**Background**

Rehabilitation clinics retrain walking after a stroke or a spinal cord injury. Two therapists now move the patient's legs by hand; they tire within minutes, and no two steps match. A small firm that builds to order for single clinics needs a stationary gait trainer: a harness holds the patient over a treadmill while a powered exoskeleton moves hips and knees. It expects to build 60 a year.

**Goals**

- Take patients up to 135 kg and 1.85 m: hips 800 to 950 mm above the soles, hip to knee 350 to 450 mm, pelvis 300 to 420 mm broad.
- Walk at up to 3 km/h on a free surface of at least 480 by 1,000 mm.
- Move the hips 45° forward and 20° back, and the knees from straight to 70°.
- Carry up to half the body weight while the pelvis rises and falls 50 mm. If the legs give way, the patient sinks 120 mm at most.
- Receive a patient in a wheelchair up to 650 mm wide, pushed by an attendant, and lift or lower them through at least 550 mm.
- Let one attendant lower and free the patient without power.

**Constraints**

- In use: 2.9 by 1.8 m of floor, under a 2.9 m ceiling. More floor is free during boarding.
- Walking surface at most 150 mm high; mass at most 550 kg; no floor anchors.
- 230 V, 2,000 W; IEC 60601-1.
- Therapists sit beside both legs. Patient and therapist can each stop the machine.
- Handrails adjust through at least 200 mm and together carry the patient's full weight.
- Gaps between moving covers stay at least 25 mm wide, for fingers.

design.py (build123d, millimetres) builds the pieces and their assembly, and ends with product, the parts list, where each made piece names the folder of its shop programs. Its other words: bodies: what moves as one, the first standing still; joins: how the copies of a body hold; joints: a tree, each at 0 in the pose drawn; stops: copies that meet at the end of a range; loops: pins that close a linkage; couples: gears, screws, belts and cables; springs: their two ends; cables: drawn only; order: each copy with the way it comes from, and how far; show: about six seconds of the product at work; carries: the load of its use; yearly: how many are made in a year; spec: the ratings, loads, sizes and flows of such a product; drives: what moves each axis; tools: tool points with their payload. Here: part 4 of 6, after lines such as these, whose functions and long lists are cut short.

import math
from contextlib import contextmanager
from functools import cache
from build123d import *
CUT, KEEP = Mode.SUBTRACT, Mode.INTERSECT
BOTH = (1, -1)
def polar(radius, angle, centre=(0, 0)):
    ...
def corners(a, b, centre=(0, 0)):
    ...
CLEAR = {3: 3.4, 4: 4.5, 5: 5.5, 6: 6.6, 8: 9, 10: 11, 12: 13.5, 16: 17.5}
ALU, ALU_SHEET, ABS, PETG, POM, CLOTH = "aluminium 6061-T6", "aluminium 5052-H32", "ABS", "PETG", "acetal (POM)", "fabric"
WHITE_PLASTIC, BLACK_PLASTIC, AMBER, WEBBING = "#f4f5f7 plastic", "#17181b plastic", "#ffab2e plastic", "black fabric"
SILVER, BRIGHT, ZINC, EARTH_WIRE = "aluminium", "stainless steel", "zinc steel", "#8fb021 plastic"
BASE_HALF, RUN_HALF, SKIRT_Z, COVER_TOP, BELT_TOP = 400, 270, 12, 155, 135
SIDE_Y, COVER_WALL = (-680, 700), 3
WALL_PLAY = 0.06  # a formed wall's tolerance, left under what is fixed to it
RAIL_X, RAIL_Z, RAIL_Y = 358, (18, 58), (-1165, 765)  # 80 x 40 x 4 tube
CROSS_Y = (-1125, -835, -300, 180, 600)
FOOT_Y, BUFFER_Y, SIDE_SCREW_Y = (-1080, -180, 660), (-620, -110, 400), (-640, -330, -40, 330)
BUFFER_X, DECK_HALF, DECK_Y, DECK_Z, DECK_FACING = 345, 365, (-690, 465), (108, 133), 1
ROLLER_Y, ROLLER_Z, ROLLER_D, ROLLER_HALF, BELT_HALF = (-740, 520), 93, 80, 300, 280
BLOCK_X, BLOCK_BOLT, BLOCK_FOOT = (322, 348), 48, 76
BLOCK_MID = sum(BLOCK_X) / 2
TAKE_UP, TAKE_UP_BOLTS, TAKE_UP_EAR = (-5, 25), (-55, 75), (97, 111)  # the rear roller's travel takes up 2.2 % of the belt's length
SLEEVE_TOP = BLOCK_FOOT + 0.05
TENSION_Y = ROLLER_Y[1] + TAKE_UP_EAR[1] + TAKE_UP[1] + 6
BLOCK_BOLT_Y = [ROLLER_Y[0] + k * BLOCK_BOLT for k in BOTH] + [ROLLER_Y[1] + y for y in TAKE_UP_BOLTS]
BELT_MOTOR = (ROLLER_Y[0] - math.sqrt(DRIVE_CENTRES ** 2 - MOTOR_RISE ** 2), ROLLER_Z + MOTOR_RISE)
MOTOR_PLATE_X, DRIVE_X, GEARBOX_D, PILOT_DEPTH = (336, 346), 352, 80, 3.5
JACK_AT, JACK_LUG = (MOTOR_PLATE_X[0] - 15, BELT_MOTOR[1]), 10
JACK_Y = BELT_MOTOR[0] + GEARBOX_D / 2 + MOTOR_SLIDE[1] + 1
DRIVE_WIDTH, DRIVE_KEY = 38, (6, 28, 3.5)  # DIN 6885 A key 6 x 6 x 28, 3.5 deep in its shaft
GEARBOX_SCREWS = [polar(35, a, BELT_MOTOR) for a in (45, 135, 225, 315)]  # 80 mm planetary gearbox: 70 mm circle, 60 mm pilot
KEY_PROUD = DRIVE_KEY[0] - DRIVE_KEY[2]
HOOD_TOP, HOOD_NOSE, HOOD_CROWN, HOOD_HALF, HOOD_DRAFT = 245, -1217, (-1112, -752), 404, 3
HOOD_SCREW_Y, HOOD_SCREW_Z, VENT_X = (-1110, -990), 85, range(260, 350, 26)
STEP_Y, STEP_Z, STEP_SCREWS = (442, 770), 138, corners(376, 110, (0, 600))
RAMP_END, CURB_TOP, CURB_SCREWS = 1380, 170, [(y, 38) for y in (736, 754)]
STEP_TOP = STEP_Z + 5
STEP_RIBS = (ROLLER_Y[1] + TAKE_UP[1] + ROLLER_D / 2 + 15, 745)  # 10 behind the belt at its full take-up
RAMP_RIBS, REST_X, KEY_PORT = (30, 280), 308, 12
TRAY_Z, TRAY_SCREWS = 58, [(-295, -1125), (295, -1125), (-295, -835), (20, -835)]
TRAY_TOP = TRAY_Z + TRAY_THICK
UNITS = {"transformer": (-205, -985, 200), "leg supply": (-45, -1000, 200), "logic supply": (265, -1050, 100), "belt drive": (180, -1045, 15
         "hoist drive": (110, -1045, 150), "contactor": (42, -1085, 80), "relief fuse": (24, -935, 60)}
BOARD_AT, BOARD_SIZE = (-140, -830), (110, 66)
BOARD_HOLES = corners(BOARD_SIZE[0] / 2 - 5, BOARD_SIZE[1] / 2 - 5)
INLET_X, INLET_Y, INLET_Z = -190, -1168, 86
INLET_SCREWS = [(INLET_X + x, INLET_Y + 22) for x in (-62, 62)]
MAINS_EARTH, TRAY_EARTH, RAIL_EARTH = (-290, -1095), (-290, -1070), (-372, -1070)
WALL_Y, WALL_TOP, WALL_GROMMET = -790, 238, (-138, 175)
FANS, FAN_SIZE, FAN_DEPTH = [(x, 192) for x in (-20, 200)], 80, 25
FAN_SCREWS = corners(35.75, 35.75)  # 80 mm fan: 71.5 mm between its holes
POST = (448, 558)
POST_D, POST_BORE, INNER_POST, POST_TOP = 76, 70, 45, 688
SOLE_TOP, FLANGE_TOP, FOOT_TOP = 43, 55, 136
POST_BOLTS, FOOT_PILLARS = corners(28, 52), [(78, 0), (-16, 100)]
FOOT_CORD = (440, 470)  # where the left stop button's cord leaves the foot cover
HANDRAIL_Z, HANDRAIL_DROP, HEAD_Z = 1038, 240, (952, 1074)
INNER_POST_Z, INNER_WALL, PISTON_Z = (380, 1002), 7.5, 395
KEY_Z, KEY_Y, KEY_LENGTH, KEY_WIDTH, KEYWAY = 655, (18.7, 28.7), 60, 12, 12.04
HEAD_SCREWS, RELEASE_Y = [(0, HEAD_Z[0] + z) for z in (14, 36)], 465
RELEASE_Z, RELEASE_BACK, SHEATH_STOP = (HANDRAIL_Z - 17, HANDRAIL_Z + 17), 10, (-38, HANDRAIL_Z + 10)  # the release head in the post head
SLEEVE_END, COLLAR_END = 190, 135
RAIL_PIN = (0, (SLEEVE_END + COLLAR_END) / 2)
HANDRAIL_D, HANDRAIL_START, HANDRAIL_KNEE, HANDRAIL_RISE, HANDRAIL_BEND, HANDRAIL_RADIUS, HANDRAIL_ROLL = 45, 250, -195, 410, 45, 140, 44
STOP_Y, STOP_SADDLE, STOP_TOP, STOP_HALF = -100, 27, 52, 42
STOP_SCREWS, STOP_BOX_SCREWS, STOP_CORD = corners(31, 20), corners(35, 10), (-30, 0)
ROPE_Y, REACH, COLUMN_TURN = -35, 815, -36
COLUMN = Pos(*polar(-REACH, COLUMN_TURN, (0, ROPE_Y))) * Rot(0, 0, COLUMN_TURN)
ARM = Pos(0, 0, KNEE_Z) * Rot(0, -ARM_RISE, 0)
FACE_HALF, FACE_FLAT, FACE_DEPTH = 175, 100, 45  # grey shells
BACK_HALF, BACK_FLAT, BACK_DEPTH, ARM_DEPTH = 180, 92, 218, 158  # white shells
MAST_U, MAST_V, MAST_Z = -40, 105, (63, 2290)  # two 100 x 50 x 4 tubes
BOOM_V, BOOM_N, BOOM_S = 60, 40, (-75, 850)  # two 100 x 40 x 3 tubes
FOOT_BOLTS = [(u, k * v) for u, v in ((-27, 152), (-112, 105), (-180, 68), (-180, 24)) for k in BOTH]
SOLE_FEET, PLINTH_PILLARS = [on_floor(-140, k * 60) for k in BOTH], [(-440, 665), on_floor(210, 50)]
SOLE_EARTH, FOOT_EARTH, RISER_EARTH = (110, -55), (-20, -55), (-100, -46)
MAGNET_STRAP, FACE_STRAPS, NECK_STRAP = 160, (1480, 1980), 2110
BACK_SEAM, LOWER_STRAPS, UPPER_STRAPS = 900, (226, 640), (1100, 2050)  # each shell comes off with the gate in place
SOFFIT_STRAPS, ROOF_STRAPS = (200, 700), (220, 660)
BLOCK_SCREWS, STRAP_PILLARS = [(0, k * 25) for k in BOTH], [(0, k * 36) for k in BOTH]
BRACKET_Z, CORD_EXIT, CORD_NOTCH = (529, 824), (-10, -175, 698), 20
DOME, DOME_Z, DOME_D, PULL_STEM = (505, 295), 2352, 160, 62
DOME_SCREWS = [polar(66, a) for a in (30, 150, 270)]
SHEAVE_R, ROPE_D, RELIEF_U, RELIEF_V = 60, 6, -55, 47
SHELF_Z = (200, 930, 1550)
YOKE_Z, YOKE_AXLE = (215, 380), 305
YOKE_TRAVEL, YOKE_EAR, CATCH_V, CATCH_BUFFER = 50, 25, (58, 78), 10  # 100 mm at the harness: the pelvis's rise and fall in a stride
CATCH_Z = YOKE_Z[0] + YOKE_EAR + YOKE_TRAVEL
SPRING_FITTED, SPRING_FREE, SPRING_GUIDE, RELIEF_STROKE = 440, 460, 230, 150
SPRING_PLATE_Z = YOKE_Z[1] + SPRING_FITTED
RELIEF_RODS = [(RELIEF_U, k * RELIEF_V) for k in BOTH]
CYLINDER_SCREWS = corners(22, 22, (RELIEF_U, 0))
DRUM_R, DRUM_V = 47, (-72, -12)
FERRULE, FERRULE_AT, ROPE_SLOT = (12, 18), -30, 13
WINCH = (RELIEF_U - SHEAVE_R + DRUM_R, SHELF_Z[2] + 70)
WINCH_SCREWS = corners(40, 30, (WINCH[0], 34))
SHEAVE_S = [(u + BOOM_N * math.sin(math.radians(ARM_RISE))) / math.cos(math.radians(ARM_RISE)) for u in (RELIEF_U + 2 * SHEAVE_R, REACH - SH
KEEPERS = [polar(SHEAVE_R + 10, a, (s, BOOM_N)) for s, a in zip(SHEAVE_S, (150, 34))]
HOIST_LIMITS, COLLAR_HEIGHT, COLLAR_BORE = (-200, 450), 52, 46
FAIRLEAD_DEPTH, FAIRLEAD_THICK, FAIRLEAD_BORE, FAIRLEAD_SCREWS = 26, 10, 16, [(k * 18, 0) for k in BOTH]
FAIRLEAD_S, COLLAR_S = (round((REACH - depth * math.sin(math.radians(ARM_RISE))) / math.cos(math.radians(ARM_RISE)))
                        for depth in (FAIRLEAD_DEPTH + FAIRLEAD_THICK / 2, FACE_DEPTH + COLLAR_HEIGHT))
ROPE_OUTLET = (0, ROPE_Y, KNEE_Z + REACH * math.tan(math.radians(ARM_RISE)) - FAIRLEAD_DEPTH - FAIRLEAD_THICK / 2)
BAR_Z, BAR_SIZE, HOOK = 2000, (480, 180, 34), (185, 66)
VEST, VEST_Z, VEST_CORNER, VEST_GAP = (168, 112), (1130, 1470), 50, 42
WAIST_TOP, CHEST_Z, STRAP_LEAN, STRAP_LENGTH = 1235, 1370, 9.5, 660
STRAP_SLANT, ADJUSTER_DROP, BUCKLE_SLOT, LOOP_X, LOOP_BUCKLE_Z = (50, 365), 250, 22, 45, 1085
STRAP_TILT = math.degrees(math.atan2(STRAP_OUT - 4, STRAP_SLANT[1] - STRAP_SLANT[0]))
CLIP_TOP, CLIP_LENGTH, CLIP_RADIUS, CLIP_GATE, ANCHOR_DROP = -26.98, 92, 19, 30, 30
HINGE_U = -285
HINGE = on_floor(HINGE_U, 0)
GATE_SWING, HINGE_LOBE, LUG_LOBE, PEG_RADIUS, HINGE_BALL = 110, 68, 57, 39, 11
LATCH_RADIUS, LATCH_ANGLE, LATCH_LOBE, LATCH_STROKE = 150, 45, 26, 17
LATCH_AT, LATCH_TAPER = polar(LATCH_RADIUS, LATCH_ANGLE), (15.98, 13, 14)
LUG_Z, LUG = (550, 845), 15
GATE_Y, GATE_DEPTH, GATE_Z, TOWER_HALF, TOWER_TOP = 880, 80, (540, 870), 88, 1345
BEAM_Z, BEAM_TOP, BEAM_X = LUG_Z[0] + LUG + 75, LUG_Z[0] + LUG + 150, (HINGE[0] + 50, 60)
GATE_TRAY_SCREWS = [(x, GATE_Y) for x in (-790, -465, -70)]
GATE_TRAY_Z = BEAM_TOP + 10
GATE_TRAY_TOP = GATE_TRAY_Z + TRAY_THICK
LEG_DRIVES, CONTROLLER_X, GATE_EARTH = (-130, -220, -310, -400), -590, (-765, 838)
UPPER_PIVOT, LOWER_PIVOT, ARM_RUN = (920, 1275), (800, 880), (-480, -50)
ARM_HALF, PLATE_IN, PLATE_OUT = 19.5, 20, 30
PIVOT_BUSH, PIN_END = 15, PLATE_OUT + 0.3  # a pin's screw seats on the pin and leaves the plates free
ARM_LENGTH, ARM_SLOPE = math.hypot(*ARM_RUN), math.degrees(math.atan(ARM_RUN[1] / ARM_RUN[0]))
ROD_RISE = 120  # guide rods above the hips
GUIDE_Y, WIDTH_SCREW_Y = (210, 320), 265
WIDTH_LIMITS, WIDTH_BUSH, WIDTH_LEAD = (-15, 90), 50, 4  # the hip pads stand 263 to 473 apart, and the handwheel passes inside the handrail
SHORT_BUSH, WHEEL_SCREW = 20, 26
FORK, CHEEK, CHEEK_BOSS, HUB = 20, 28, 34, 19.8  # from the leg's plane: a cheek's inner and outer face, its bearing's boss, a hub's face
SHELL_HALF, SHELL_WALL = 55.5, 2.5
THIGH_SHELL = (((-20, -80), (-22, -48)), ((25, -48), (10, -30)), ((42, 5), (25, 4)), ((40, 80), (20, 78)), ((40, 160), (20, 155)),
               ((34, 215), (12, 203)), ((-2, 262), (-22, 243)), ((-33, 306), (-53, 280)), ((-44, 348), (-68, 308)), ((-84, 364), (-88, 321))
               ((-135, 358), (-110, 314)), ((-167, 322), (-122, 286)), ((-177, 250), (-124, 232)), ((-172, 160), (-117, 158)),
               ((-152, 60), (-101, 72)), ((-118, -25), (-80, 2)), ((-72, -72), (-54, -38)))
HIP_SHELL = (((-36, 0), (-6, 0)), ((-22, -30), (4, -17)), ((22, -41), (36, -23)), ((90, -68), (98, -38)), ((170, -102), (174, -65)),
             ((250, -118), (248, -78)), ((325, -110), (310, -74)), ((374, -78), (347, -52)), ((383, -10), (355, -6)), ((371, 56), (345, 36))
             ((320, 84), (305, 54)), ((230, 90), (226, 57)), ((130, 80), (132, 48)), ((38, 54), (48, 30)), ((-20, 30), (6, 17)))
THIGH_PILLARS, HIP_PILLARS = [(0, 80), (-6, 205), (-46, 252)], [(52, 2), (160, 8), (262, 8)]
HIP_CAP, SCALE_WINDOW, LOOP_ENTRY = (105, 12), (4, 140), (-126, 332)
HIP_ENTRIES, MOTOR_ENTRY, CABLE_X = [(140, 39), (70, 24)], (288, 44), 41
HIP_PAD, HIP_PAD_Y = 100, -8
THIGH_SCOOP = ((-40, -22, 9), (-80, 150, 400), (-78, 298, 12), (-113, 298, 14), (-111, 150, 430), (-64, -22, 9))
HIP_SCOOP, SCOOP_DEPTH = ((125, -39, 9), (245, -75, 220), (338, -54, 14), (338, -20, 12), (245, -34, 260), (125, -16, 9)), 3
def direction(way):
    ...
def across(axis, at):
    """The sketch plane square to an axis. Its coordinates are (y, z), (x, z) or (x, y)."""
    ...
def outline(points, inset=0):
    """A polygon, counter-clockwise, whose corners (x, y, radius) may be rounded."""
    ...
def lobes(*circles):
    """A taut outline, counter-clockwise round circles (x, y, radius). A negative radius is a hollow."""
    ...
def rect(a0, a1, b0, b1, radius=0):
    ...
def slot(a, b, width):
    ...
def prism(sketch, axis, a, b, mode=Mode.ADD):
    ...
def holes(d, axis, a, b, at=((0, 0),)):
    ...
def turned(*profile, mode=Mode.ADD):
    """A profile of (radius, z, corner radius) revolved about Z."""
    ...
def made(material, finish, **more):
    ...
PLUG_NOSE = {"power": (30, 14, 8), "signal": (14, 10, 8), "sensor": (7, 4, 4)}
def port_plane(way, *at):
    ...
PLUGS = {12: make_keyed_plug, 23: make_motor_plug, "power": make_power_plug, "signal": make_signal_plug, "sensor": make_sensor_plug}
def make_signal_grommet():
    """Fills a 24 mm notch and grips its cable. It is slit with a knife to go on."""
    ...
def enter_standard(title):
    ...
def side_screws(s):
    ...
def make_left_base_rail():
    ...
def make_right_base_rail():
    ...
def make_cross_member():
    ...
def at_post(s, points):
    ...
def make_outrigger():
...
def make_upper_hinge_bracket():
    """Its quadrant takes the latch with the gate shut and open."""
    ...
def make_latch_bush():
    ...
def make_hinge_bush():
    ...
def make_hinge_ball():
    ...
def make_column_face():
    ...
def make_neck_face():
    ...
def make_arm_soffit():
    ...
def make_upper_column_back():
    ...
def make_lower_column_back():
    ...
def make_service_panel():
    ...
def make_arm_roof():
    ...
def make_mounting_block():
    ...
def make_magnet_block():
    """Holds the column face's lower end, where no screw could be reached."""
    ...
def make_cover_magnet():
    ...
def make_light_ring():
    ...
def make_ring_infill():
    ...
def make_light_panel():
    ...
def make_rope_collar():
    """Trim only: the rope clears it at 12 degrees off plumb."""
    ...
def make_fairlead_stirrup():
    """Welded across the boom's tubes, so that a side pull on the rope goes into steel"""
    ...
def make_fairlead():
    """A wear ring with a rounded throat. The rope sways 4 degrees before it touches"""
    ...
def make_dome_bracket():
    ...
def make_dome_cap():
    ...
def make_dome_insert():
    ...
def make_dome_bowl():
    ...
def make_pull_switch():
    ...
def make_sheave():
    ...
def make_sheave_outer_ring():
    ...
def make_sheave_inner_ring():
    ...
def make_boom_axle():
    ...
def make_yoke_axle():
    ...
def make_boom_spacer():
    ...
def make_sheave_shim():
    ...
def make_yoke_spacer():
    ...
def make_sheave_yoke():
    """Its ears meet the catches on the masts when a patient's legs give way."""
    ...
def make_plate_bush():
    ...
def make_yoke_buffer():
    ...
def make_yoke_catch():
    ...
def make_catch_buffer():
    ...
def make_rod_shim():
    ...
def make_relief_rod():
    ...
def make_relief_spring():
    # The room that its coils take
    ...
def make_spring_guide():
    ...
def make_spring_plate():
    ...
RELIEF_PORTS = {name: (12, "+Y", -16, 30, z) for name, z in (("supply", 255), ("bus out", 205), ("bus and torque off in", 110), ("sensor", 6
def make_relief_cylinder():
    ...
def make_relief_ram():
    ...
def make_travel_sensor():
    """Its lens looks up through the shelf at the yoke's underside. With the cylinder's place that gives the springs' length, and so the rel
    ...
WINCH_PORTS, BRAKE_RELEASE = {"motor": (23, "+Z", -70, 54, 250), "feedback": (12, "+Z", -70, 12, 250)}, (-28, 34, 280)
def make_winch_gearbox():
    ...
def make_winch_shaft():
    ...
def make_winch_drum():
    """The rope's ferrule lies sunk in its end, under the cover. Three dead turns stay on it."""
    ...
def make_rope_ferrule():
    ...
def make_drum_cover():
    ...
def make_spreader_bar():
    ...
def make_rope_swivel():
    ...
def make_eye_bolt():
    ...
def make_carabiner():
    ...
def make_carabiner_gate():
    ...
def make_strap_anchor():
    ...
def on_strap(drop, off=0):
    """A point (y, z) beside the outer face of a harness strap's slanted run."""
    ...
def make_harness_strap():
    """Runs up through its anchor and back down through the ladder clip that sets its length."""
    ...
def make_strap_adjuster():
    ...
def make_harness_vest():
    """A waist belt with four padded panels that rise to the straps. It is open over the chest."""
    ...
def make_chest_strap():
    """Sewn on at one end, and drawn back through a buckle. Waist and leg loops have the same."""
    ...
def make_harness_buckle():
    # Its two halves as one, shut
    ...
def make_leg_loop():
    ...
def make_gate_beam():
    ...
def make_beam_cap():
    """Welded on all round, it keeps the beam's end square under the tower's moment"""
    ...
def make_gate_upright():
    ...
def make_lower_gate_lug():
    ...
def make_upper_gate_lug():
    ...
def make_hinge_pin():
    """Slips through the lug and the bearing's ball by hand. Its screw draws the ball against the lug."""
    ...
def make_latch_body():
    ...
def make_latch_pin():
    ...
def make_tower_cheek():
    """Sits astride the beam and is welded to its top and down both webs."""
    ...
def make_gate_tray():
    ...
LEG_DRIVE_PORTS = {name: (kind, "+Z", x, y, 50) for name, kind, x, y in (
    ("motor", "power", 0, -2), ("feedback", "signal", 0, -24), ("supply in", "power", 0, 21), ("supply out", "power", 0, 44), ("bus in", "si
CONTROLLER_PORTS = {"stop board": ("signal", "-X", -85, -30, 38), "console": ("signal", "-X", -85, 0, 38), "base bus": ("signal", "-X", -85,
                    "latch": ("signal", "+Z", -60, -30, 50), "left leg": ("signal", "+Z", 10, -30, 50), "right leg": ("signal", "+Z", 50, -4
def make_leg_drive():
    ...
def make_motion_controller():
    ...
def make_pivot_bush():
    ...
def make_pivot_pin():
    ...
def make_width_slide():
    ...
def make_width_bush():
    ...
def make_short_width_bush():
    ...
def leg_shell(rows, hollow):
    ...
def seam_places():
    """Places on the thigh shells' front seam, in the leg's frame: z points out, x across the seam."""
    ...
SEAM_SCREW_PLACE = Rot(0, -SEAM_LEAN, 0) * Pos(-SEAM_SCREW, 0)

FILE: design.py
def thigh_openings(outer):
    """Sketches, each with its depth from the rim: the links' ways, a cable's entry and the outer shell's scale window."""
    windows = [slot((y, z - 10), (y, z + 10), width) for (y, z), width in ((LOOP_ENTRY, 22), (SCALE_WINDOW, 13))]
    return [(rect(-24, 60, -100, 325, 8), FORK + 2)] + [(window, SHELL_HALF + 1) for window in windows[:1 + outer]]


def hip_openings(outer):
    """The ways of the thigh with its push rod, of the width slide, and of the cables."""
    notches = [(rect(y - 12, y + 12, z, 110, 8), SHELL_HALF + 1) for y, z in (HIP_ENTRIES if outer else [MOTOR_ENTRY])]
    return [(rect(-50, 188, -135, 8, 8), FORK + 2), (rect(160, 290, 60, 110, 8), FORK + 2)] + notches


def trimmed_shell(rows, s, openings, pillars, hollow=None):
    with BuildPart() as p:
        add(leg_shell(rows, hollow) if s > 0 else leg_shell(rows, hollow).mirror(Plane.XY))
        holes(CLEAR[4], "Z", s * (SHELL_HALF - 4), s * (SHELL_HALF + 1), pillars)
        for sketch, depth in openings:
            prism(sketch, "Z", -s, s * depth, CUT)
        if rows is THIGH_SHELL and s < 0:
            with Locations(*[Location(Plane.YZ).inverse() * place * SEAM_SCREW_PLACE for place in seam_places()]):
                Hole(CLEAR[4] / 2, 5)
    return p.part


@made(ABS, WHITE_PLASTIC)
def make_left_outer_thigh_shell():
    return trimmed_shell(THIGH_SHELL, 1, thigh_openings(True), THIGH_PILLARS, THIGH_SCOOP)


@made(ABS, WHITE_PLASTIC)
def make_left_inner_thigh_shell():
    return trimmed_shell(THIGH_SHELL, -1, thigh_openings(False), THIGH_PILLARS)


@made(ABS, WHITE_PLASTIC)
def make_right_outer_thigh_shell():
    return trimmed_shell(THIGH_SHELL, -1, thigh_openings(True), THIGH_PILLARS, THIGH_SCOOP)


@made(ABS, WHITE_PLASTIC)
def make_right_inner_thigh_shell():
    return trimmed_shell(THIGH_SHELL, 1, thigh_openings(False), THIGH_PILLARS)


@made(ABS, WHITE_PLASTIC)
def make_left_hip_shell():
    return trimmed_shell(HIP_SHELL, 1, hip_openings(True), HIP_PILLARS, HIP_SCOOP)


@made(ABS, WHITE_PLASTIC)
def make_right_hip_shell():
    return trimmed_shell(HIP_SHELL, -1, hip_openings(True), HIP_PILLARS, HIP_SCOOP)


@made(ABS, WHITE_PLASTIC)
def make_left_inner_hip_shell():
    return trimmed_shell(HIP_SHELL, -1, hip_openings(False), HIP_PILLARS, HIP_SCOOP)


@made(ABS, WHITE_PLASTIC)
def make_right_inner_hip_shell():
    return trimmed_shell(HIP_SHELL, 1, hip_openings(False), HIP_PILLARS, HIP_SCOOP)


def oval_grommet(d):
    """Fills a thigh shell's window and grips the cable that loops over the hip. It is slit with a knife to go on."""
    with BuildPart() as p:
        prism(slot((0, -10), (0, 10), 22), "Z", -10, 10)
        holes(d, "Y", -22, 22)
    return p.part


@made("rubber", "black rubber")
def make_loop_grommet():
    return oval_grommet(6)


@made("rubber", "black rubber")
def make_conduit_grommet():
    return oval_grommet(14)


def notch_grommet(d, start):
    """Fills a hip shell's cable notch from start out to the crown, so that no finger gets in to the belt. It is slit with a knife to go on"""
    crown, near, far = SHELL_HALF + 1, CABLE_X - 8, CABLE_X + 8
    with BuildPart() as p:
        prism(outline([(start, 30), (near, 22), (far, 22), (far, 8), (crown, 8), (crown, 12), (far, 38, 3), (near, 38), (start, 42)]), "Y", -12, 12)
        holes(d, "Z", 22, 38, [(CABLE_X, 0)])
    return p.part


@made("rubber", "#f4f5f7 rubber")
def make_encoder_grommet():
    return notch_grommet(6, 0.5)


@made("rubber", "#f4f5f7 rubber")
def make_power_grommet():
    return notch_grommet(9, FORK + 2)


@made(PETG, WHITE_PLASTIC)
def make_joint_cap():
    with BuildPart() as p:
        turned((0, 0), (24, 0), (24, 2), (21, 5), (0, 5))
    return p.part


@made(ALU_SHEET, SILVER)
def make_hip_pad_plate():
    with BuildPart() as p:
        prism(lobes((HIP_PAD_Y, 0, 26), (*HIP_PILLARS[1], 12)), "Z", -1.5, 1.5)
        holes(CLEAR[4], "Z", -1.5, 1.5, HIP_PILLARS[:2])
    return p.part


@made("foam", BLACK_PLASTIC)
def make_hip_pad():
    """Self-skinning foam."""
    with BuildPart() as p:
        turned((0, 0), (HIP_PAD / 2, 0), (HIP_PAD / 2 - 2, 25, 14), (0, 25))
    return p.part


# ---------------------------------------------------------------- Assembly

PLACES, BODIES, ORDER = {}, {"frame": []}, []
JOINS, JOINTS, STOPS, LOOPS, COUPLES, DRIVES, SPRINGS, CABLES, TOOLS = ([] for _ in range(9))
BENCHES = [ORDER]


def facing(way, *point, x=None):
    """The place at a point whose z axis points the given way."""
    return Location(Plane(point, x_dir=x and direction(x), z_dir=direction(way)))


def pattern(way, along, at):
    """Places at points of a sketch, all facing the given way."""
    return [facing(way, *across(way[1], along).from_local_coords(p)) for p in at]


def toward(sign, axis="X"):
    return ("+" if sign > 0 else "-") + axis


class Site:
    """A frame of reference on one body, in which copies are placed in their order of assembly."""

    def __init__(self, body, frame=Location()):
        self.body, self.frame = body, frame

    def at(self, place=Location(), body=None):
        return Site(body or self.body, self.frame * place)

    def point(self, *p):
        return [round(v, 4) for v in (self.frame * Pos(*p)).position]

    def way(self, way):
        return [round(v, 7) for v in (self.frame * Pos(direction(way))).position - self.frame.position]

    def copy(self, piece, place=Location()):
        if isinstance(piece, str):
            enter_standard(piece)
        title = piece if isinstance(piece, str) else piece.title
        PLACES.setdefault(title, []).append(self.frame * place)
        name = f"{title}-{len(PLACES[title])}"
        BODIES.setdefault(self.body, []).append(name)
        return name

    def path(self, *moves, turn=None):
        """A way out in several moves (way, travel), after a turn (point, axis, angle)."""
        first = {"turn": {"at": self.point(*turn[0]), "axis": self.way(turn[1]), "angle": turn[2]}} if turn else {}
        return {**first, "path": [[travel * v for v in self.way(way)] for way, travel in moves]}

    def step(self, names, way="+Z", travel=150):
        if not isinstance(way, dict):
            way = {"in_place": way} if way in ("wound", "threaded") else {"from": self.way(way), "travel": travel}
        BENCHES[-1].append({"put": list(names), **way})

    def put(self, piece, *places, way="+Z", travel=150, **joins):
        """One step: copies of a piece, and what they are joined to (weld=..., press=...)."""
        names = [self.copy(piece, place) for place in places or [Location()]]
        self.step(names, way, travel)
        for kind, others in joins.items():
            JOINS.extend([name, other, kind] for name in names for other in ([others] if isinstance(others, str) else others))
        return names[0] if len(names) == 1 else names

    def fit(self, piece, way, along, at=((0, 0),), travel=60, **joins):
        """Screws, pins or bushes that go in along their own axis."""
        return self.put(piece, *pattern(way, along, at), way=way, travel=travel, **joins)

    def unit(self, fixed, moving, body, place=Location(), way="+Z", travel=150, shift=Location()):
        """The fixed and the moving part of a bought unit."""
        names = self.copy(fixed, place), self.at(body=body).copy(moving, place * shift)
        self.step(names, way, travel)
        return list(names)

    def plug(self, unit, ports, *names, aside=None):
        """Plugs in the named ports of the unit that stands on this site, or in all of them. Aside is the side from which they are brought to it."""
        for kind, way, *at in (ports[name] for name in names or ports):
            self.put(PLUGS[kind], Location(port_plane(way, *at)), way=self.path((way, 12), (aside, 400)) if aside else way, travel=12, **{"clamp": unit} if kind in PLUG_NOSE else {})

    def joint(self, name, kind, moves, at, axis, span=None, **more):
        JOINTS.append({"name": name, "type": kind, "on": self.body, "moves": moves.body, "at": self.point(*at), "axis": self.way(axis), **({"range": list(span)} if span else {}), **more})

    @contextmanager
    def aside(self, name, way="+Z", travel=300):
        """A group that is built on the bench and then put in as one."""
        BENCHES.append([])
        yield
        ORDER.append({"group": name, "steps": BENCHES.pop()})
        self.step(["@" + name], way, travel)


def stop(joint, at, *between):
    STOPS.append({"joint": joint, "at": at, "between": list(between)})


GROUND = Site("frame")


TREADMILL_MOTOR = GROUND.at(facing("+X", MOTOR_PLATE_X[0], *BELT_MOTOR, x="+Z"))


def mount(site, make, x, y, z, length, ports=None, *used):
    unit = site.put(make, Pos(x, y, z))
    site.fit("Button screw M4x6", "+Z", z + 2, ears(x, y, length), 150)
    site.at(Pos(x, y, z)).plug(unit, ports or {}, *used)


def about_z(s):
    return Rot(0, 0, 90 - 90 * s)


def earth_point(site, at, z, s):
    """A lug under a screw of its own on bare metal. Its barrel points along s times x."""
    site.put(make_earth_lug, Pos(*at, z) * about_z(s), travel=60)
    site.fit("Button screw M4x6", "+Z", z + 1.5, [at])


def base_frame():
    left = GROUND.put(make_left_base_rail, Pos(RAIL_X, 0, sum(RAIL_Z) / 2))
    members = GROUND.put(make_cross_member, *[Pos(0, y, RAIL_Z[0] + 15) for y in CROSS_Y], way="-X", weld=left)
    right = GROUND.put(make_right_base_rail, Pos(-RAIL_X, 0, sum(RAIL_Z) / 2), way="-X", weld=members)
    GROUND.put(make_outrigger, way="+X", weld=left)
    GROUND.put(make_sole_plate, way="-X", weld=right)
    plate = GROUND.put(make_motor_plate, weld=left)
    GROUND.put(make_jack_lug, Pos(0, JACK_Y), way="-X", weld=plate)
    GROUND.put(make_splash_wall, weld=members[1])
    for s, rail in zip(BOTH, (left, right)):
        GROUND.put(make_tension_lug, Pos(s * BLOCK_MID, TENSION_Y) * about_z(s), weld=rail)
        GROUND.put(make_hood_tab, *[Pos(0, y) * about_z(s) for y in HOOD_SCREW_Y], weld=rail)
        GROUND.fit("Rivet nut M10x18", "-Z", RAIL_Z[0], [(s * RAIL_X, y) for y in FOOT_Y], crimp=rail)
        GROUND.fit("Rivet nut M8x15", "+Z", RAIL_Z[1], [(s * BUFFER_X, y) for y in BUFFER_Y] + [(s * BLOCK_MID, y) for y in BLOCK_BOLT_Y], crimp=rail)
        GROUND.fit("Rivet nut M6x12", "+Z", RAIL_Z[1], [(x, y) for x, y in STEP_SCREWS if x * s > 0], crimp=rail)
        GROUND.fit("Rivet nut M6x12", toward(s), s * (RAIL_X + 40), CURB_SCREWS, crimp=rail)
    for x, y in TRAY_SCREWS:
        GROUND.fit("Rivet nut M5x11", "+Z", TRAY_Z - 10, [(x, y)], crimp=members[CROSS_Y.index(y)])
    GROUND.put(make_levelling_foot, *[Pos(s * RAIL_X, y) for s in BOTH for y in FOOT_Y], *[Pos(*at) for at in SOLE_FEET], way="-Z", travel=40)
    earth_point(GROUND, RAIL_EARTH, RAIL_Z[1], 1)
    earth_point(MAST, SOLE_EARTH, SOLE_TOP, -1)


def roller(name, y, make_left_journal, blocks):
    site, turning = GROUND.at(Pos(0, y)), Site(name, Pos(0, y, ROLLER_Z))
    with site.aside(name):
        tube = turning.fit(make_roller_tube, "+X", 0)
        axles = [turning.put(make, facing(toward(s), 0, 0, 0, x="+Z"), way=toward(s), weld=tube) for s, make in zip(BOTH, (make_left_journal, make_roller_journal))]
        for s, axle, pedestal in zip(BOTH, axles, blocks):
            with site.aside(f"{name} bearing {toward(s)}", toward(s), 100):
                housing = site.put(*pedestal)
                outer, inner = site.unit(make_roller_outer_ring, make_roller_inner_ring, name, facing(toward(s), s * BLOCK_X[0], 0, ROLLER_Z), toward(-s))
            JOINS.extend([[outer, housing, "press"], [inner, axle, "press"]])
    site.joint(name, "hinge", turning, (0, 0, ROLLER_Z), "-X")
    return turning, tube


def treadmill():
    front, front_tube = roller("front roller", ROLLER_Y[0], make_drive_journal, [(make_bearing_block, about_z(s)) for s in BOTH])
    GROUND.fit("Cap screw M8x35", "+Z", BLOCK_FOOT, corners(BLOCK_MID, BLOCK_BOLT, (0, ROLLER_Y[0])))
    _, rear_tube = roller("rear roller", ROLLER_Y[1], make_roller_journal, [(make_left_tension_block,), (make_right_tension_block,)])
    guides = [(s * BLOCK_MID, ROLLER_Y[1] + y) for s in BOTH for y in TAKE_UP_BOLTS]
    GROUND.fit(make_slide_sleeve, "+Z", RAIL_Z[1], guides)
    GROUND.fit("End washer M8x20", "+Z", SLEEVE_TOP, guides)
    GROUND.fit("Button screw M8x35", "+Z", SLEEVE_TOP + 2, guides)
    GROUND.fit("Cap screw M8x60", "+Y", TENSION_Y + 7, [(s * BLOCK_MID, ROLLER_Z) for s in BOTH], 90)  # threaded up to the head
    GROUND.fit(make_deck_buffer, "+Z", RAIL_Z[1], DECK_SCREWS)
    deck = GROUND.put(make_deck)
    laminate = GROUND.put(make_deck_facing, glue=deck)
    GROUND.put(make_cover_rest, *[Pos(s * REST_X, 0) for s in BOTH], glue=laminate)
    GROUND.fit("Button screw M8x35", "+Z", DECK_Z[1], DECK_SCREWS)
    running_belt = GROUND.put(make_running_belt, way="wound")  # it is endless: deck and rollers are slid through it
    output = Site("belt motor")
    motor = TREADMILL_MOTOR.unit(make_belt_motor, make_belt_motor_shaft, output.body, way="-Z", travel=80)
    GROUND.fit("Button screw M6x20", "+X", MOTOR_PLATE_X[1], GEARBOX_SCREWS)
    small = output.put(make_belt_motor_pulley, facing("+X", DRIVE_X, *BELT_MOTOR, x="+Z"), way="+X")
    middle = DRIVE_X + DRIVE_WIDTH / 2
    output.fit("Set screw M5x8", "+Z", BELT_MOTOR[1] + 18 + KEY_PROUD, [(middle, BELT_MOTOR[0])])  # on the key, which carries the torque
    front.put(make_drive_key, facing("+X", middle, 0, 9.5 - DRIVE_KEY[2], x="+Z"))
    large = front.put(make_roller_pulley, facing("+X", DRIVE_X, 0, 0, x="+Z"), way="+X")
    front.fit("Set screw M5x8", "+Z", 17.5 + KEY_PROUD, [(middle, 0)])
    belt = GROUND.put(make_drive_belt, way="wound")  # it is endless and goes on with its pulleys, with the motor slid back
    GROUND.put("Hex screw M8x25", *pattern("+Y", BELT_MOTOR[0] + GEARBOX_D / 2 + 25, [JACK_AT]), way=GROUND.path(("+Y", 22), ("+Z", 200)))  # a spanner turns it from above
    GROUND.joint("belt motor", "hinge", output, (MOTOR_PLATE_X[0], *BELT_MOTOR), "-X")
    COUPLES.append({"follows": "belt motor", "drive": "front roller", "between": [small, large], "belt": belt})
    COUPLES.append({"follows": "rear roller", "drive": "front roller", "between": [rear_tube, front_tube], "belt": running_belt})
    DRIVES.append({"joint": "front roller", "by": motor, "rated": 27, "peak": 70, "speed": 1430, "brake": False})  # 3.8 km/h


def electrical_tray():
    top = TRAY_TOP
    GROUND.fit("Pillar M5x10", "+Z", TRAY_Z - 10, TRAY_SCREWS)
    GROUND.put(make_electrical_tray, Pos(0, 0, TRAY_Z))
    GROUND.fit("Button screw M5x10", "+Z", top, TRAY_SCREWS)
    earth_point(GROUND, MAINS_EARTH, top, 1)
    earth_point(GROUND, TRAY_EARTH, top, -1)
    bracket = GROUND.put(make_inlet_bracket)
    GROUND.fit("Button screw M4x6", "+Z", top + 2, INLET_SCREWS)
    GROUND.put(make_mains_inlet, facing("-Y", INLET_X - 20, INLET_Y, INLET_Z + 1, x="+X"), way="-Y", clamp=bracket)
    GROUND.put(make_console_socket, facing("-Y", INLET_X + 32, INLET_Y, INLET_Z, x="+X"), way="-Y", clamp=bracket)
    plugged = {"hoist drive": (MAINS_DRIVE_PORTS,), "belt drive": (MAINS_DRIVE_PORTS, "mains link", "link", "torque off", "feedback", "motor")}
    for make, (name, (x, y, length)) in zip((make_transformer, make_leg_supply, make_logic_supply, make_mains_drive, make_mains_drive, make_contactor, make_relief_fuse), UNITS.items()):
        mount(GROUND, make, x, y, top, length, *plugged.get(name, ()))
    GROUND.fit("Pillar M3x10", "+Z", top, at_board(BOARD_HOLES))
    GROUND.put(make_stop_board, Pos(*BOARD_AT, top + 10))
    GROUND.fit("Cap screw M3x6", "+Z", top + 11.6, at_board(BOARD_HOLES))
    TREADMILL_MOTOR.plug("Belt motor-1", BELT_PORTS)
    GROUND.put(make_signal_grommet, facing("-Y", WALL_GROMMET[0], WALL_Y + 6, WALL_GROMMET[1], x="+X"), way="+Y", glue="Splash wall-1")
    for x, z in FANS:
        fan = GROUND.at(facing("-Y", x, WALL_Y, z, x="+X"))
        fan.put(make_bay_fan, travel=30)
        fan.fit("Cap screw M4x30", "+Z", FAN_DEPTH, FAN_SCREWS)


def outer_post(side, s):
    site = GROUND.at(Pos(s * POST[0], POST[1]))
    with site.aside(f"{side} post"):
        flange = site.put(make_post_flange)
        site.put(make_outer_post, weld=flange)
    site.fit("Cap screw M10x30", "+Z", FLANGE_TOP, POST_BOLTS)
    pillars = at_post(1, FOOT_PILLARS) if s > 0 else PLINTH_PILLARS
    GROUND.fit("Pillar M5x90", "+Z", SOLE_TOP, pillars)
    GROUND.put(make_post_foot if s > 0 else make_plinth, travel=720)
    GROUND.fit("Button screw M5x12", "+Z", FOOT_TOP, pillars)
    if s > 0:
        GROUND.put(make_signal_grommet, Pos(*FOOT_CORD, FOOT_TOP - COVER_WALL / 2), glue="Post foot-1")


def handrail(side, s):
    site = GROUND.at(Pos(s * POST[0], POST[1]))
    post = site.at(body=f"{side} handrail")
    rail = Site(post.body, Pos(s * POST[0], 0, HANDRAIL_Z))
    grip = rail.at(Rot(0, -s * HANDRAIL_ROLL, 0))
    site.put(make_post_skirt, Pos(0, 0, FOOT_TOP), travel=1200, glue="Post foot-1" if s > 0 else "Plinth-1")
    spring = site.unit(make_post_cylinder, make_post_rod, post.body, travel=700)
    with post.aside(f"{side} inner post", travel=700):
        tube = post.put(make_inner_post)
        post.put(make_post_piston, Pos(0, 0, PISTON_Z), way="-Z")
        post.fit("Dowel 6x18", "+Y", INNER_POST / 2 - 7, [(0, PISTON_Z)], press=tube)
    key = site.put(make_post_key, way=site.path(("+Z", 100), ("+Y", 80)))
    site.put(make_post_bush, Rot(0, 0, 90), travel=450)
    for place in bush_screws(90):
        site.put("Button screw M8x12", place, way=tuple(place.z_axis.direction), travel=30)
    site.fit("Button screw M6x16", "+Y", POST_D / 2, [(0, KEY_Z)])
    with post.aside(f"{side} post head"):
        head = post.put(make_post_head)
        outer = rail.put(make_rail_sleeve, way="-Y", weld=head)
        post.put(make_release_head, way="-Y", travel=400)  # with its cable hooked in
        collar = grip.put(make_rail_collar, facing("-Y", 0, SLEEVE_END, 0, x="-Z"), way="-Y", glue=outer)
        rail.put(make_release_lever, way="-Z")
        rail.fit("Button screw M5x10", "-Z", -34, LEVER_SCREWS)
    JOINS.append([head, tube, "glue"])  # retaining compound leaves the socket no play
    post.fit("Set screw M12x20", "+Y", INNER_POST / 2 + 14, HEAD_SCREWS)  # their tips clock the head and peg it to the post
    cable(5, (rail, (0, RELEASE_Y, -30)), (post, (0, RELEASE_Y - POST[1], SHEATH_STOP[1]), (0, *SHEATH_STOP)))  # Bowden cable, from the lever to the release head
    bar = grip.put(make_handrail, way="-Y", glue=collar)
    grip.fit("Dowel 10x55", "-Z", 27.5, [RAIL_PIN], 80, press=bar)
    tip = (0, *polar(1, 180 - HANDRAIL_BEND))
    grip.put(make_rail_cap, facing(tip, 0, *handrail_path()[-1]), way=tip, glue=bar)
    site.joint(f"{side} handrail", "slide", post, (0, 0, KEY_Z), "+Z", (-HANDRAIL_DROP, 0), holds_by=spring)
    for end in (-HANDRAIL_DROP, 0):
        stop(f"{side} handrail", end, key, tube)
    box = rail.at(Pos(0, STOP_Y) * about_z(-s))  # its cord leaves on the side away from the patient
    with box.aside(f"{side} stop switch"):
        box.put(make_stop_housing)
        lid = Pos(0, 0, STOP_TOP)
        box.step([box.copy(make_stop_box), box.copy(make_stop_button_base, lid), box.copy(make_stop_button, lid)])
        box.fit("Cap screw M4x25", "-Z", STOP_SADDLE - 16, STOP_BOX_SCREWS)
    box.put(make_stop_clamp, way="-Z", clamp=bar)
    box.fit("Cap screw M5x50", "-Z", -38, STOP_SCREWS)
    box.fit(make_cord_gland, "-Z", -38, [STOP_CORD])

def side_covers():
    GROUND.fit("Pillar M6x80", "+Z", RAIL_Z[1], STEP_SCREWS)
    with GROUND.aside("rear step"):
        step = GROUND.put(make_rear_step)
        GROUND.put(make_step_rib, *[Pos(0, y, STEP_Z) for y in STEP_RIBS], way="-Z", weld=step)
    GROUND.fit("Button screw M6x12", "+Z", STEP_TOP, STEP_SCREWS)
    GROUND.put(make_step_light, facing("-Y", 0, STEP_Y[0], STEP_TOP - 2, x="+X"), glue=step)
    for s, make in zip(BOTH, (make_left_side_cover, make_right_side_cover)):
        cover = GROUND.put(make)
        GROUND.fit("Button screw M4x8", toward(s), s * BASE_HALF, [(y, sum(RAIL_Z) / 2) for y in side_screws(s)])
        GROUND.put(make_side_light, facing(toward(-s), s * RUN_HALF, (SIDE_Y[0] + STEP_Y[0]) / 2, STEP_TOP + 4, x="+Y"), glue=cover)
    with GROUND.aside("ramp", "+Y"):
        slope = GROUND.at(Pos(0, STEP_Y[1], STEP_Z - 1) * Rot(-RAMP_SLOPE, 0, 0))
        ramp = slope.put(make_ramp)
        slope.put(make_ramp_rib, *[Pos(0, y) for y in RAMP_RIBS], way="-Z", weld=ramp)
        for s, make in zip(BOTH, (make_left_curb, make_right_curb)):
            GROUND.put(make, Pos(0, STEP_Y[1] + 40, CURB_TOP) * Rot(-CURB_SLOPE, 0, 0), way=toward(s), weld=ramp)
    for s in BOTH:
        GROUND.fit("Button screw M6x16", toward(s), s * (RAIL_X + 43), CURB_SCREWS)


def hood():
    GROUND.put(make_hood, travel=260)
    for s in BOTH:
        GROUND.put("Button screw M5x8", *[hood_screw(s, y) for y in HOOD_SCREW_Y], way=(s, 0, math.tan(math.radians(HOOD_DRAFT))), travel=30)


MAST, BOOM = GROUND.at(COLUMN), GROUND.at(COLUMN * ARM)
FACE, BACK, SOFFIT = MAST.at(facing("+X", 0, 0, 0, x="+Z")), MAST.at(facing("-X", 0, 0, 0, x="+Z")), BOOM.at(facing("-Z", 0, 0, 0, x="+X"))
WINCH_MOTOR, RELIEF_MOTOR = MAST.at(Pos(WINCH[0], 0, WINCH[1])), MAST.at(Pos(RELIEF_U, 0, SHELF_Z[1] + 10))
YOKE, DRUM, SPREADER = MAST.at(body="relief yoke"), MAST.at(body="winch drum"), Site("spreader", Pos(0, ROPE_Y))


def column_core():
    with MAST.aside("column", travel=400):
        foot = MAST.put(make_column_foot)
        masts = MAST.put(make_mast_tube, *[Pos(MAST_U, k * MAST_V) for k in BOTH], weld=foot)
        for make, z in zip((make_relief_shelf, make_relief_shelf, make_winch_shelf), SHELF_Z):
            MAST.put(make, Pos(0, 0, z), way="-X", weld=masts)
        for k, mast in zip(BOTH, masts):
            MAST.put(make_yoke_catch, Pos(RELIEF_U, 0, CATCH_Z) * about_z(k), way="-X", weld=mast)
        brackets = [MAST.put(make, Pos(0, 0, z), way="-X", weld=masts) for make, z in zip((make_lower_hinge_bracket, make_upper_hinge_bracket), BRACKET_Z)]
        booms = [BOOM.put(make_boom_tube, Pos(0, k * BOOM_V, BOOM_N), way="+X", weld=mast) for k, mast in zip(BOTH, masts)]
        for site, depth, places, tubes in ((FACE, 10, (MAGNET_STRAP, *FACE_STRAPS, NECK_STRAP), masts), (BACK, 90, LOWER_STRAPS + UPPER_STRAPS, masts),
                                           (SOFFIT, 10, SOFFIT_STRAPS, booms), (BOOM, 90, ROOF_STRAPS, booms)):
            site.put(make_cross_strap, *[Pos(along, 0, depth) for along in places], weld=tubes)
        MAST.put(make_rope_guard, way="-X", weld=[brackets[1], "Winch shelf-1"])
        BOOM.put(make_rope_keeper, *[Pos(s, 0, n) for s, n in KEEPERS], weld=booms)
        SOFFIT.put(make_fairlead_stirrup, Pos(FAIRLEAD_S, 0), weld=booms)
        MAST.put(make_dome_bracket, Pos(*DOME, DOME_Z), way="+Y", weld=booms[0])
        for bracket, z in zip(brackets, BRACKET_Z):
            outer, _ = MAST.unit(make_hinge_bush, make_hinge_ball, "gate", Pos(HINGE_U, 0, z + HINGE_BALL), travel=60)
            JOINS.append([outer, bracket, "press"])
        bushes = MAST.fit(make_latch_bush, "+Z", BRACKET_Z[1], LATCH_HOLES, press=brackets[1])
        earth_point(MAST, RISER_EARTH, MAST_Z[0], -1)
        earth_point(MAST, FOOT_EARTH, MAST_Z[0], 1)
    MAST.put("Cap screw M16x40", *pattern("+Z", MAST_Z[0], FOOT_BOLTS), way=MAST.path(("+Z", 250), ("-X", 400)))
    return brackets[0], bushes[0]


def sheave(site, name, make_axle, make_spacer, half, way="+X"):
    """A sheave on an axle along the site's z."""
    wheel = site.at(body=name)
    with site.aside(name, way, 170):
        body = wheel.put(make_sheave)
        inner, outer = site.unit(make_sheave_inner_ring, make_sheave_outer_ring, name, Pos(0, 0, -6))
        for k in BOTH:
            site.fit(make_spacer, toward(k, "Z"), k * 6)
    JOINS.append([outer, body, "press"])
    if make_spacer is make_boom_spacer:
        site.put(make_sheave_shim, *[facing(toward(-k, "Z"), 0, 0, k * (BOOM_V - 20)) for k in BOTH], way="+X")
    site.put(make_axle, travel=2 * half + 20)
    site.fit("End washer M8x28", "-Z", -half)
    site.fit("Button screw M8x16", "-Z", -half - 2)
    site.joint(name, "hinge", wheel, (0, 0, 0), "+Z")


def weight_relief():
    """Two springs press the moving sheave down on the rope. The cylinder sets their preload, and the winch keeps the yoke in mid travel,
    so that a patient who collapses is caught after 50 mm."""
    seat_plate, low = MAST.at(body="spring plate"), SHELF_Z[0] + 10
    pad = MAST.put(make_yoke_buffer, Pos(RELIEF_U, 0, low), glue="Relief shelf-1")
    catches = [MAST.put(make_catch_buffer, Pos(RELIEF_U, 0, CATCH_Z) * about_z(k), way="-X", glue=f"Yoke catch-{n}") for n, k in enumerate(BOTH, 1)]
    with MAST.aside("weight relief", "+X", 1500):
        yoke = YOKE.put(make_sheave_yoke, Pos(RELIEF_U, 0))
        for depth in (48, 22):
            YOKE.fit(make_plate_bush, "+Z", YOKE_Z[1] - depth, RELIEF_RODS, press=yoke)
        sheave(YOKE.at(facing("+Y", RELIEF_U, 0, YOKE_AXLE, x="+Z")), "moving sheave", make_yoke_axle, make_yoke_spacer, 28)
        MAST.fit(make_relief_rod, "+Z", low, RELIEF_RODS, 200)
        guides = YOKE.fit(make_spring_guide, "+Z", YOKE_Z[1], RELIEF_RODS, 550)
        springs = YOKE.fit(make_relief_spring, "+Z", YOKE_Z[1], RELIEF_RODS, 550)
        with MAST.aside("spring plate"):
            plate = seat_plate.put(make_spring_plate, Pos(RELIEF_U, 0, SPRING_PLATE_Z))
            seat_plate.fit(make_plate_bush, "+Z", SPRING_PLATE_Z, RELIEF_RODS, press=plate)
    JOINS.extend([guide, yoke, "rests"] for guide in guides)
    SPRINGS.extend({"copy": spring, "from": [YOKE.body, MAST.point(*at, YOKE_Z[1])], "to": [seat_plate.body, MAST.point(*at, SPRING_PLATE_Z)]} for spring, at in zip(springs, RELIEF_RODS))
    MAST.put("Cap screw M8x25", *pattern("-Z", SHELF_Z[0], RELIEF_RODS), way=MAST.path(("-Z", 28), ("-X", 400)))
    MAST.put(make_rod_shim, *pattern("-Z", SHELF_Z[1], RELIEF_RODS), way="+X")
    MAST.put("Cap screw M8x25", *pattern("+Z", SHELF_Z[1] + 10, RELIEF_RODS), way=MAST.path(("+Z", 28), ("+X", 400)))
    cylinder = RELIEF_MOTOR.unit(make_relief_cylinder, make_relief_ram, seat_plate.body, way=MAST.path(("+Z", 125), ("+X", 1500)))
    RELIEF_MOTOR.plug(cylinder[0], RELIEF_PORTS, aside="+X")
    MAST.put("Cap screw M6x20", *pattern("-Z", SHELF_Z[1], CYLINDER_SCREWS), way=MAST.path(("-Z", 28), ("+X", 400)))
    MAST.joint("relief", "slide", seat_plate, (RELIEF_U, 0, SPRING_PLATE_Z), "-Z", (0, RELIEF_STROKE))
    MAST.joint("relief yoke", "slide", YOKE, (RELIEF_U, 0, YOKE_Z[1]), "+Z", (0, YOKE_TRAVEL))
    for end in (0, RELIEF_STROKE):
        stop("relief", end, *cylinder)
    stop("relief yoke", 0, yoke, pad)
    stop("relief yoke", YOKE_TRAVEL, yoke, catches[0])
    DRIVES.append({"joint": "relief", "by": cylinder, "rated": 3500, "peak": 4000, "speed": 20, "brake": True})


ROPE_PER_DEGREE = math.radians(DRUM_R)


def hoist():
    MAST.put(make_travel_sensor, Pos(RELIEF_U, 0, SHELF_Z[0]), way="-X")
    MAST.fit("Button screw M6x20", "+Z", SHELF_Z[0] + 10, CYLINDER_SCREWS[2:])
    weight_relief()
    u, z = WINCH
    with MAST.aside("winch", "-X"):
        motor = WINCH_MOTOR.unit(make_winch_gearbox, make_winch_shaft, DRUM.body)
        WINCH_MOTOR.plug(motor[0], WINCH_PORTS)
        hub = DRUM.at(facing("-Y", u, DRUM_V[1], z, x="+Z"))
        drum = hub.put(make_winch_drum)
        hub.put(make_rope_ferrule, facing("+Y", FERRULE_AT, -FERRULE[1] / 2, DRUM_V[1] - DRUM_V[0] - ROPE_SLOT + ROPE_D / 2))
        DRUM.fit(make_drum_cover, "-Y", DRUM_V[0], [WINCH])
        DRUM.fit("Button screw M8x16", "-Y", DRUM_V[0] - 2, [WINCH])
    MAST.put("Cap screw M8x25", *pattern("-Z", SHELF_Z[2], WINCH_SCREWS), way=MAST.path(("-Z", 28), ("+X", 400)))
    MAST.joint("winch", "hinge", DRUM, (u, 0, z), "-Y", [length / ROPE_PER_DEGREE for length in HOIST_LIMITS])
    # The harness goes down to a wheelchair with the gate open.
    GROUND.joint("hoist", "cord", SPREADER, ROPE_OUTLET, "-Z", HOIST_LIMITS)
    COUPLES.append({"follows": "hoist", "drive": "winch", "ratio": ROPE_PER_DEGREE, "drum": drum})
    DRIVES.append({"joint": "winch", "by": motor, "rated": 75, "peak": 150, "speed": 360, "brake": True})


def grey_shell(site, name, make, straps, way="+Z"):
    """A grey shell with its bonded blocks, screwed to the straps from behind."""
    with site.aside(name, way, 100):
        shell = site.put(make)
        site.put(make_mounting_block, *[Pos(along, 0, 15) for along in straps], way="-Z", glue=shell)
        if make is make_column_face:
            holder = site.put(make_magnet_block, Pos(MAGNET_STRAP, 0, 15), way="-Z", glue=shell)
            site.fit(make_cover_magnet, "-Z", 20, [(MAGNET_STRAP, v) for _, v in BLOCK_SCREWS], glue=holder, magnet="Cross strap-1")
        if make is make_arm_soffit:
            inside = Pos(0, 0, FACE_DEPTH - COVER_WALL)
            panel = site.put(make_light_panel, inside, way="-Z", glue=shell)
            site.put(make_light_ring, inside, glue=panel)
            site.put(make_ring_infill, inside, glue=panel)
            site.put(make_rope_collar, Pos(COLLAR_S, 0, FACE_DEPTH + WALL_PLAY), glue=shell)
    site.fit("Cap screw M5x20", "-Z", 10, [(along, v) for along in straps for _, v in BLOCK_SCREWS], 250 if make is make_column_face else 60)


def column_front():
    for name, s in zip(("knee sheave", "tip sheave"), SHEAVE_S):
        site = BOOM.at(facing("-Y", s, 0, BOOM_N, x="-Z"))
        sheave(site, name, make_boom_axle, make_boom_spacer, BOOM_V + 20, site.path(("-Y", 20), ("-X", 170)) if name == "tip sheave" else "+X")
    fairlead = SOFFIT.at(Pos(FAIRLEAD_S, 0, FAIRLEAD_DEPTH) * Rot(0, 0, 90))
    fairlead.put(make_fairlead)
    fairlead.fit("Button screw M4x16", "+Z", FAIRLEAD_THICK, FAIRLEAD_SCREWS)
    grey_shell(FACE, "column face", make_column_face, FACE_STRAPS, MAST.path(("+X", 100), ("+Z", 50), ("+X", 1400)))
    grey_shell(FACE, "neck face", make_neck_face, [NECK_STRAP])
    grey_shell(SOFFIT, "arm soffit", make_arm_soffit, SOFFIT_STRAPS)


def column_back():
    for site, makes, pillar, depth, straps in ((BOOM, [make_arm_roof], 60, ARM_DEPTH, ROOF_STRAPS), (BACK, [make_upper_column_back], 120, BACK_DEPTH, UPPER_STRAPS),
                                               (BACK, [make_service_panel, make_lower_column_back], 120, BACK_DEPTH, LOWER_STRAPS)):
        at = [(along, v) for along in straps for _, v in STRAP_PILLARS]
        site.fit(f"Pillar M5x{pillar}", "+Z", 95, at)
        for make, way in zip(makes, (site.path(("+Y", 200), ("+X", 100), ("+Y", 300)), "-Y") if len(makes) > 1 else ["+Z"]):
            shell = site.put(make, way=way, travel=400)
        site.fit("Button screw M5x12", "+Z", depth + WALL_PLAY, at)
    MAST.put(make_signal_grommet, facing("-Y", *CORD_EXIT, x="+Z"), way="-Y", glue=shell)
    dome = MAST.at(Pos(*DOME, DOME_Z))
    mount(dome, make_pull_switch, 0, 0, 6, 50)
    with dome.aside("dome cap"):
        cap = dome.put(make_dome_cap, Pos(0, 0, 6))
        dome.fit(make_dome_insert, "-Z", 6, DOME_SCREWS, press=cap)  # knurled, and melted in
    dome.put(make_dome_bowl, way="-Z")
    dome.fit("Cap screw M4x25", "-Z", -9, DOME_SCREWS)


def buckled(place, *cloths):
    """A quick-release buckle between two straps, each sewn to its piece of the harness."""
    site = SPREADER.at(place)
    buckle = site.put(make_harness_buckle, way="-Y")
    for turn, cloth in zip((0, 180), cloths):
        site.put(make_chest_strap, Rot(0, turn, 0), way="threaded", clamp=buckle, sew=cloth)


def harness():
    with SPREADER.aside("harness", "-Y", 700):
        bar = SPREADER.put(make_spreader_bar, Pos(0, 0, BAR_Z))
        SPREADER.fit(make_rope_swivel, "+Z", BAR_Z + BAR_SIZE[2])
        straps = []
        for s, k in corners(1, 1):
            hook = SPREADER.at(Pos(s * HOOK[0], k * HOOK[1], BAR_Z))
            bolt = hook.put(make_eye_bolt, way="-Z")
            hang = hook.at(Pos(0, 0, -21) * Rot(0, s * STRAP_LEAN, 0) * about_z(k) * Pos(0, 0, 21 + CLIP_TOP))
            to_gate = CLIP_LENGTH / 2 - CLIP_RADIUS
            clip = hang.put(make_carabiner, way=hang.path(("-Y", to_gate), ("-Z", 200), turn=((0, 0, -CLIP_RADIUS), "+X", 90)), linked=bolt)
            hooked = hang.path(("+Z", to_gate), ("+Y", 200), turn=((0, 0, CLIP_RADIUS - CLIP_LENGTH), "+X", 90))
            anchor = hang.put(make_strap_anchor, Pos(0, 0, -CLIP_LENGTH - 1.85), way=hooked, linked=clip)
            hang.put(make_carabiner_gate, Pos(0, CLIP_RADIUS, -CLIP_LENGTH / 2), way="+Y")
            webbing = hang.at(Pos(0, 0, -CLIP_LENGTH - 1.85 - ANCHOR_DROP))
            ladder = webbing.put(make_strap_adjuster, Pos(0, *on_strap(ADJUSTER_DROP)) * Rot(STRAP_TILT, 0, 0), way="-Z")
            straps.append(webbing.put(make_harness_strap, way="threaded", clamp=[anchor, ladder]))
        vest = SPREADER.put(make_harness_vest, way="-Z", travel=400, sew=straps)
        for z in (CHEST_Z, WAIST_TOP - 20):
            buckled(Pos(0, -VEST[1] - 2, z), *straps[1::2])
        for s in BOTH:
            loop = SPREADER.put(make_leg_loop, Pos(s * LOOP_X, 0), way="-Z", sew=vest)
            buckled(Pos(s * LOOP_X, -VEST[1], LOOP_BUCKLE_Z) * Rot(0, 90, 0), loop, vest)
    TOOLS.append({"on": bar, "at": SPREADER.point(0, 0, BAR_Z), "payload_kg": 135})


GATE, PELVIS, UPPER_ARM = Site("gate"), Site("pelvis"), Site("upper arm")
LOWER_ARM = Site("lower arm", Pos(0, *LOWER_PIVOT) * Rot(ARM_SLOPE, 0, 0))


def width_slide(hip, side, s):
    with hip.aside(f"{side} width slide", "-X", 120):
        slide = hip.put(make_width_slide)
        for k in BOTH:
            hip.fit(make_short_width_bush, toward(k), k * (WIDTH_BUSH / 2 - SHORT_BUSH), [(GUIDE_Y[0], ROD_RISE)], press=slide)
        return hip.fit(make_width_bush, "+X", -WIDTH_BUSH / 2, [(GUIDE_Y[1], ROD_RISE)], press=slide)


def pivot(site, at):
    site.fit(make_pivot_pin, "+X", 0, [at], 80)
    site.fit("End washer M8x24", "-X", -PIN_END, [at], 350)
    site.fit("Button screw M8x16", "-X", -PIN_END - 2, [at], 350)


def gate(slotted_bracket, latch_bush):
    hinge, latch = GATE.at(Pos(*HINGE)), Site("gate latch")
    with GATE.aside("gate", "+Z", 30):
        lower = hinge.put(make_lower_gate_lug, Pos(0, 0, LUG_Z[0]))
        upright = hinge.put(make_gate_upright, Pos(0, GATE_Y - HINGE[1]), weld=lower)
        upper = hinge.put(make_upper_gate_lug, Pos(0, 0, LUG_Z[1]), weld=upright)
        beam = GATE.put(make_gate_beam, Pos(0, GATE_Y, BEAM_Z), way="+X", weld=upright)
        cheeks = GATE.put(make_tower_cheek, *[Pos(s * (PLATE_IN + 5), 0) for s in BOTH], weld=beam)
        GATE.put(make_beam_cap, Pos(BEAM_X[1], GATE_Y, BEAM_Z), way="+X", weld=beam)
        peg = hinge.fit("Dowel 16x30", "+Z", LUG_Z[0] + LUG - 30, [(0, PEG_RADIUS)], press=lower)
        gate_tray()
        parallelogram(cheeks)
        carrier_covers()
    for z in LUG_Z:
        hinge.fit(make_hinge_pin, "+Z", z)
        hinge.fit("End washer M8x28", "-Z", z - 20)
        hinge.fit("Button screw M8x16", "-Z", z - 22)
    plunger = hinge.unit(make_latch_body, make_latch_pin, latch.body, Pos(*LATCH_AT, LUG_Z[1] + LUG))
    hinge.joint("gate latch", "slide", latch, (*LATCH_AT, LUG_Z[1]), "+Z", (0, LATCH_STROKE))
    stop("gate latch", 0, plunger[1], latch_bush)
    stop("gate latch", LATCH_STROKE, *plunger)
    for angle in (0, GATE_SWING):
        stop("gate", angle, peg, slotted_bracket)
    GROUND.joint("gate", "hinge", GATE, (*HINGE, LUG_Z[0]), "+Z", (0, GATE_SWING), holds_by=[plunger[1], latch_bush], after=PARKED)


def gate_tray():
    GATE.fit("Pillar M5x10", "+Z", BEAM_TOP, GATE_TRAY_SCREWS)
    GATE.put(make_gate_tray, Pos(0, 0, GATE_TRAY_Z))
    GATE.fit("Button screw M5x10", "+Z", GATE_TRAY_TOP, GATE_TRAY_SCREWS)
    earth_point(GATE, GATE_EARTH, GATE_TRAY_TOP, -1)
    mount(GATE, make_motion_controller, CONTROLLER_X, GATE_Y, GATE_TRAY_TOP, 110, CONTROLLER_PORTS)
    for x in LEG_DRIVES:
        used = [name for name in LEG_DRIVE_PORTS if x != LEG_DRIVES[0] or not name.endswith("out")]
        mount(GATE, make_leg_drive, x, GATE_Y, GATE_TRAY_TOP, 110, LEG_DRIVE_PORTS, *used)


def pivot_bushes(site, arm, at):
    for s in BOTH:
        site.fit(make_pivot_bush, toward(s), s * (ARM_HALF + 0.2 - PIVOT_BUSH), at, press=arm)
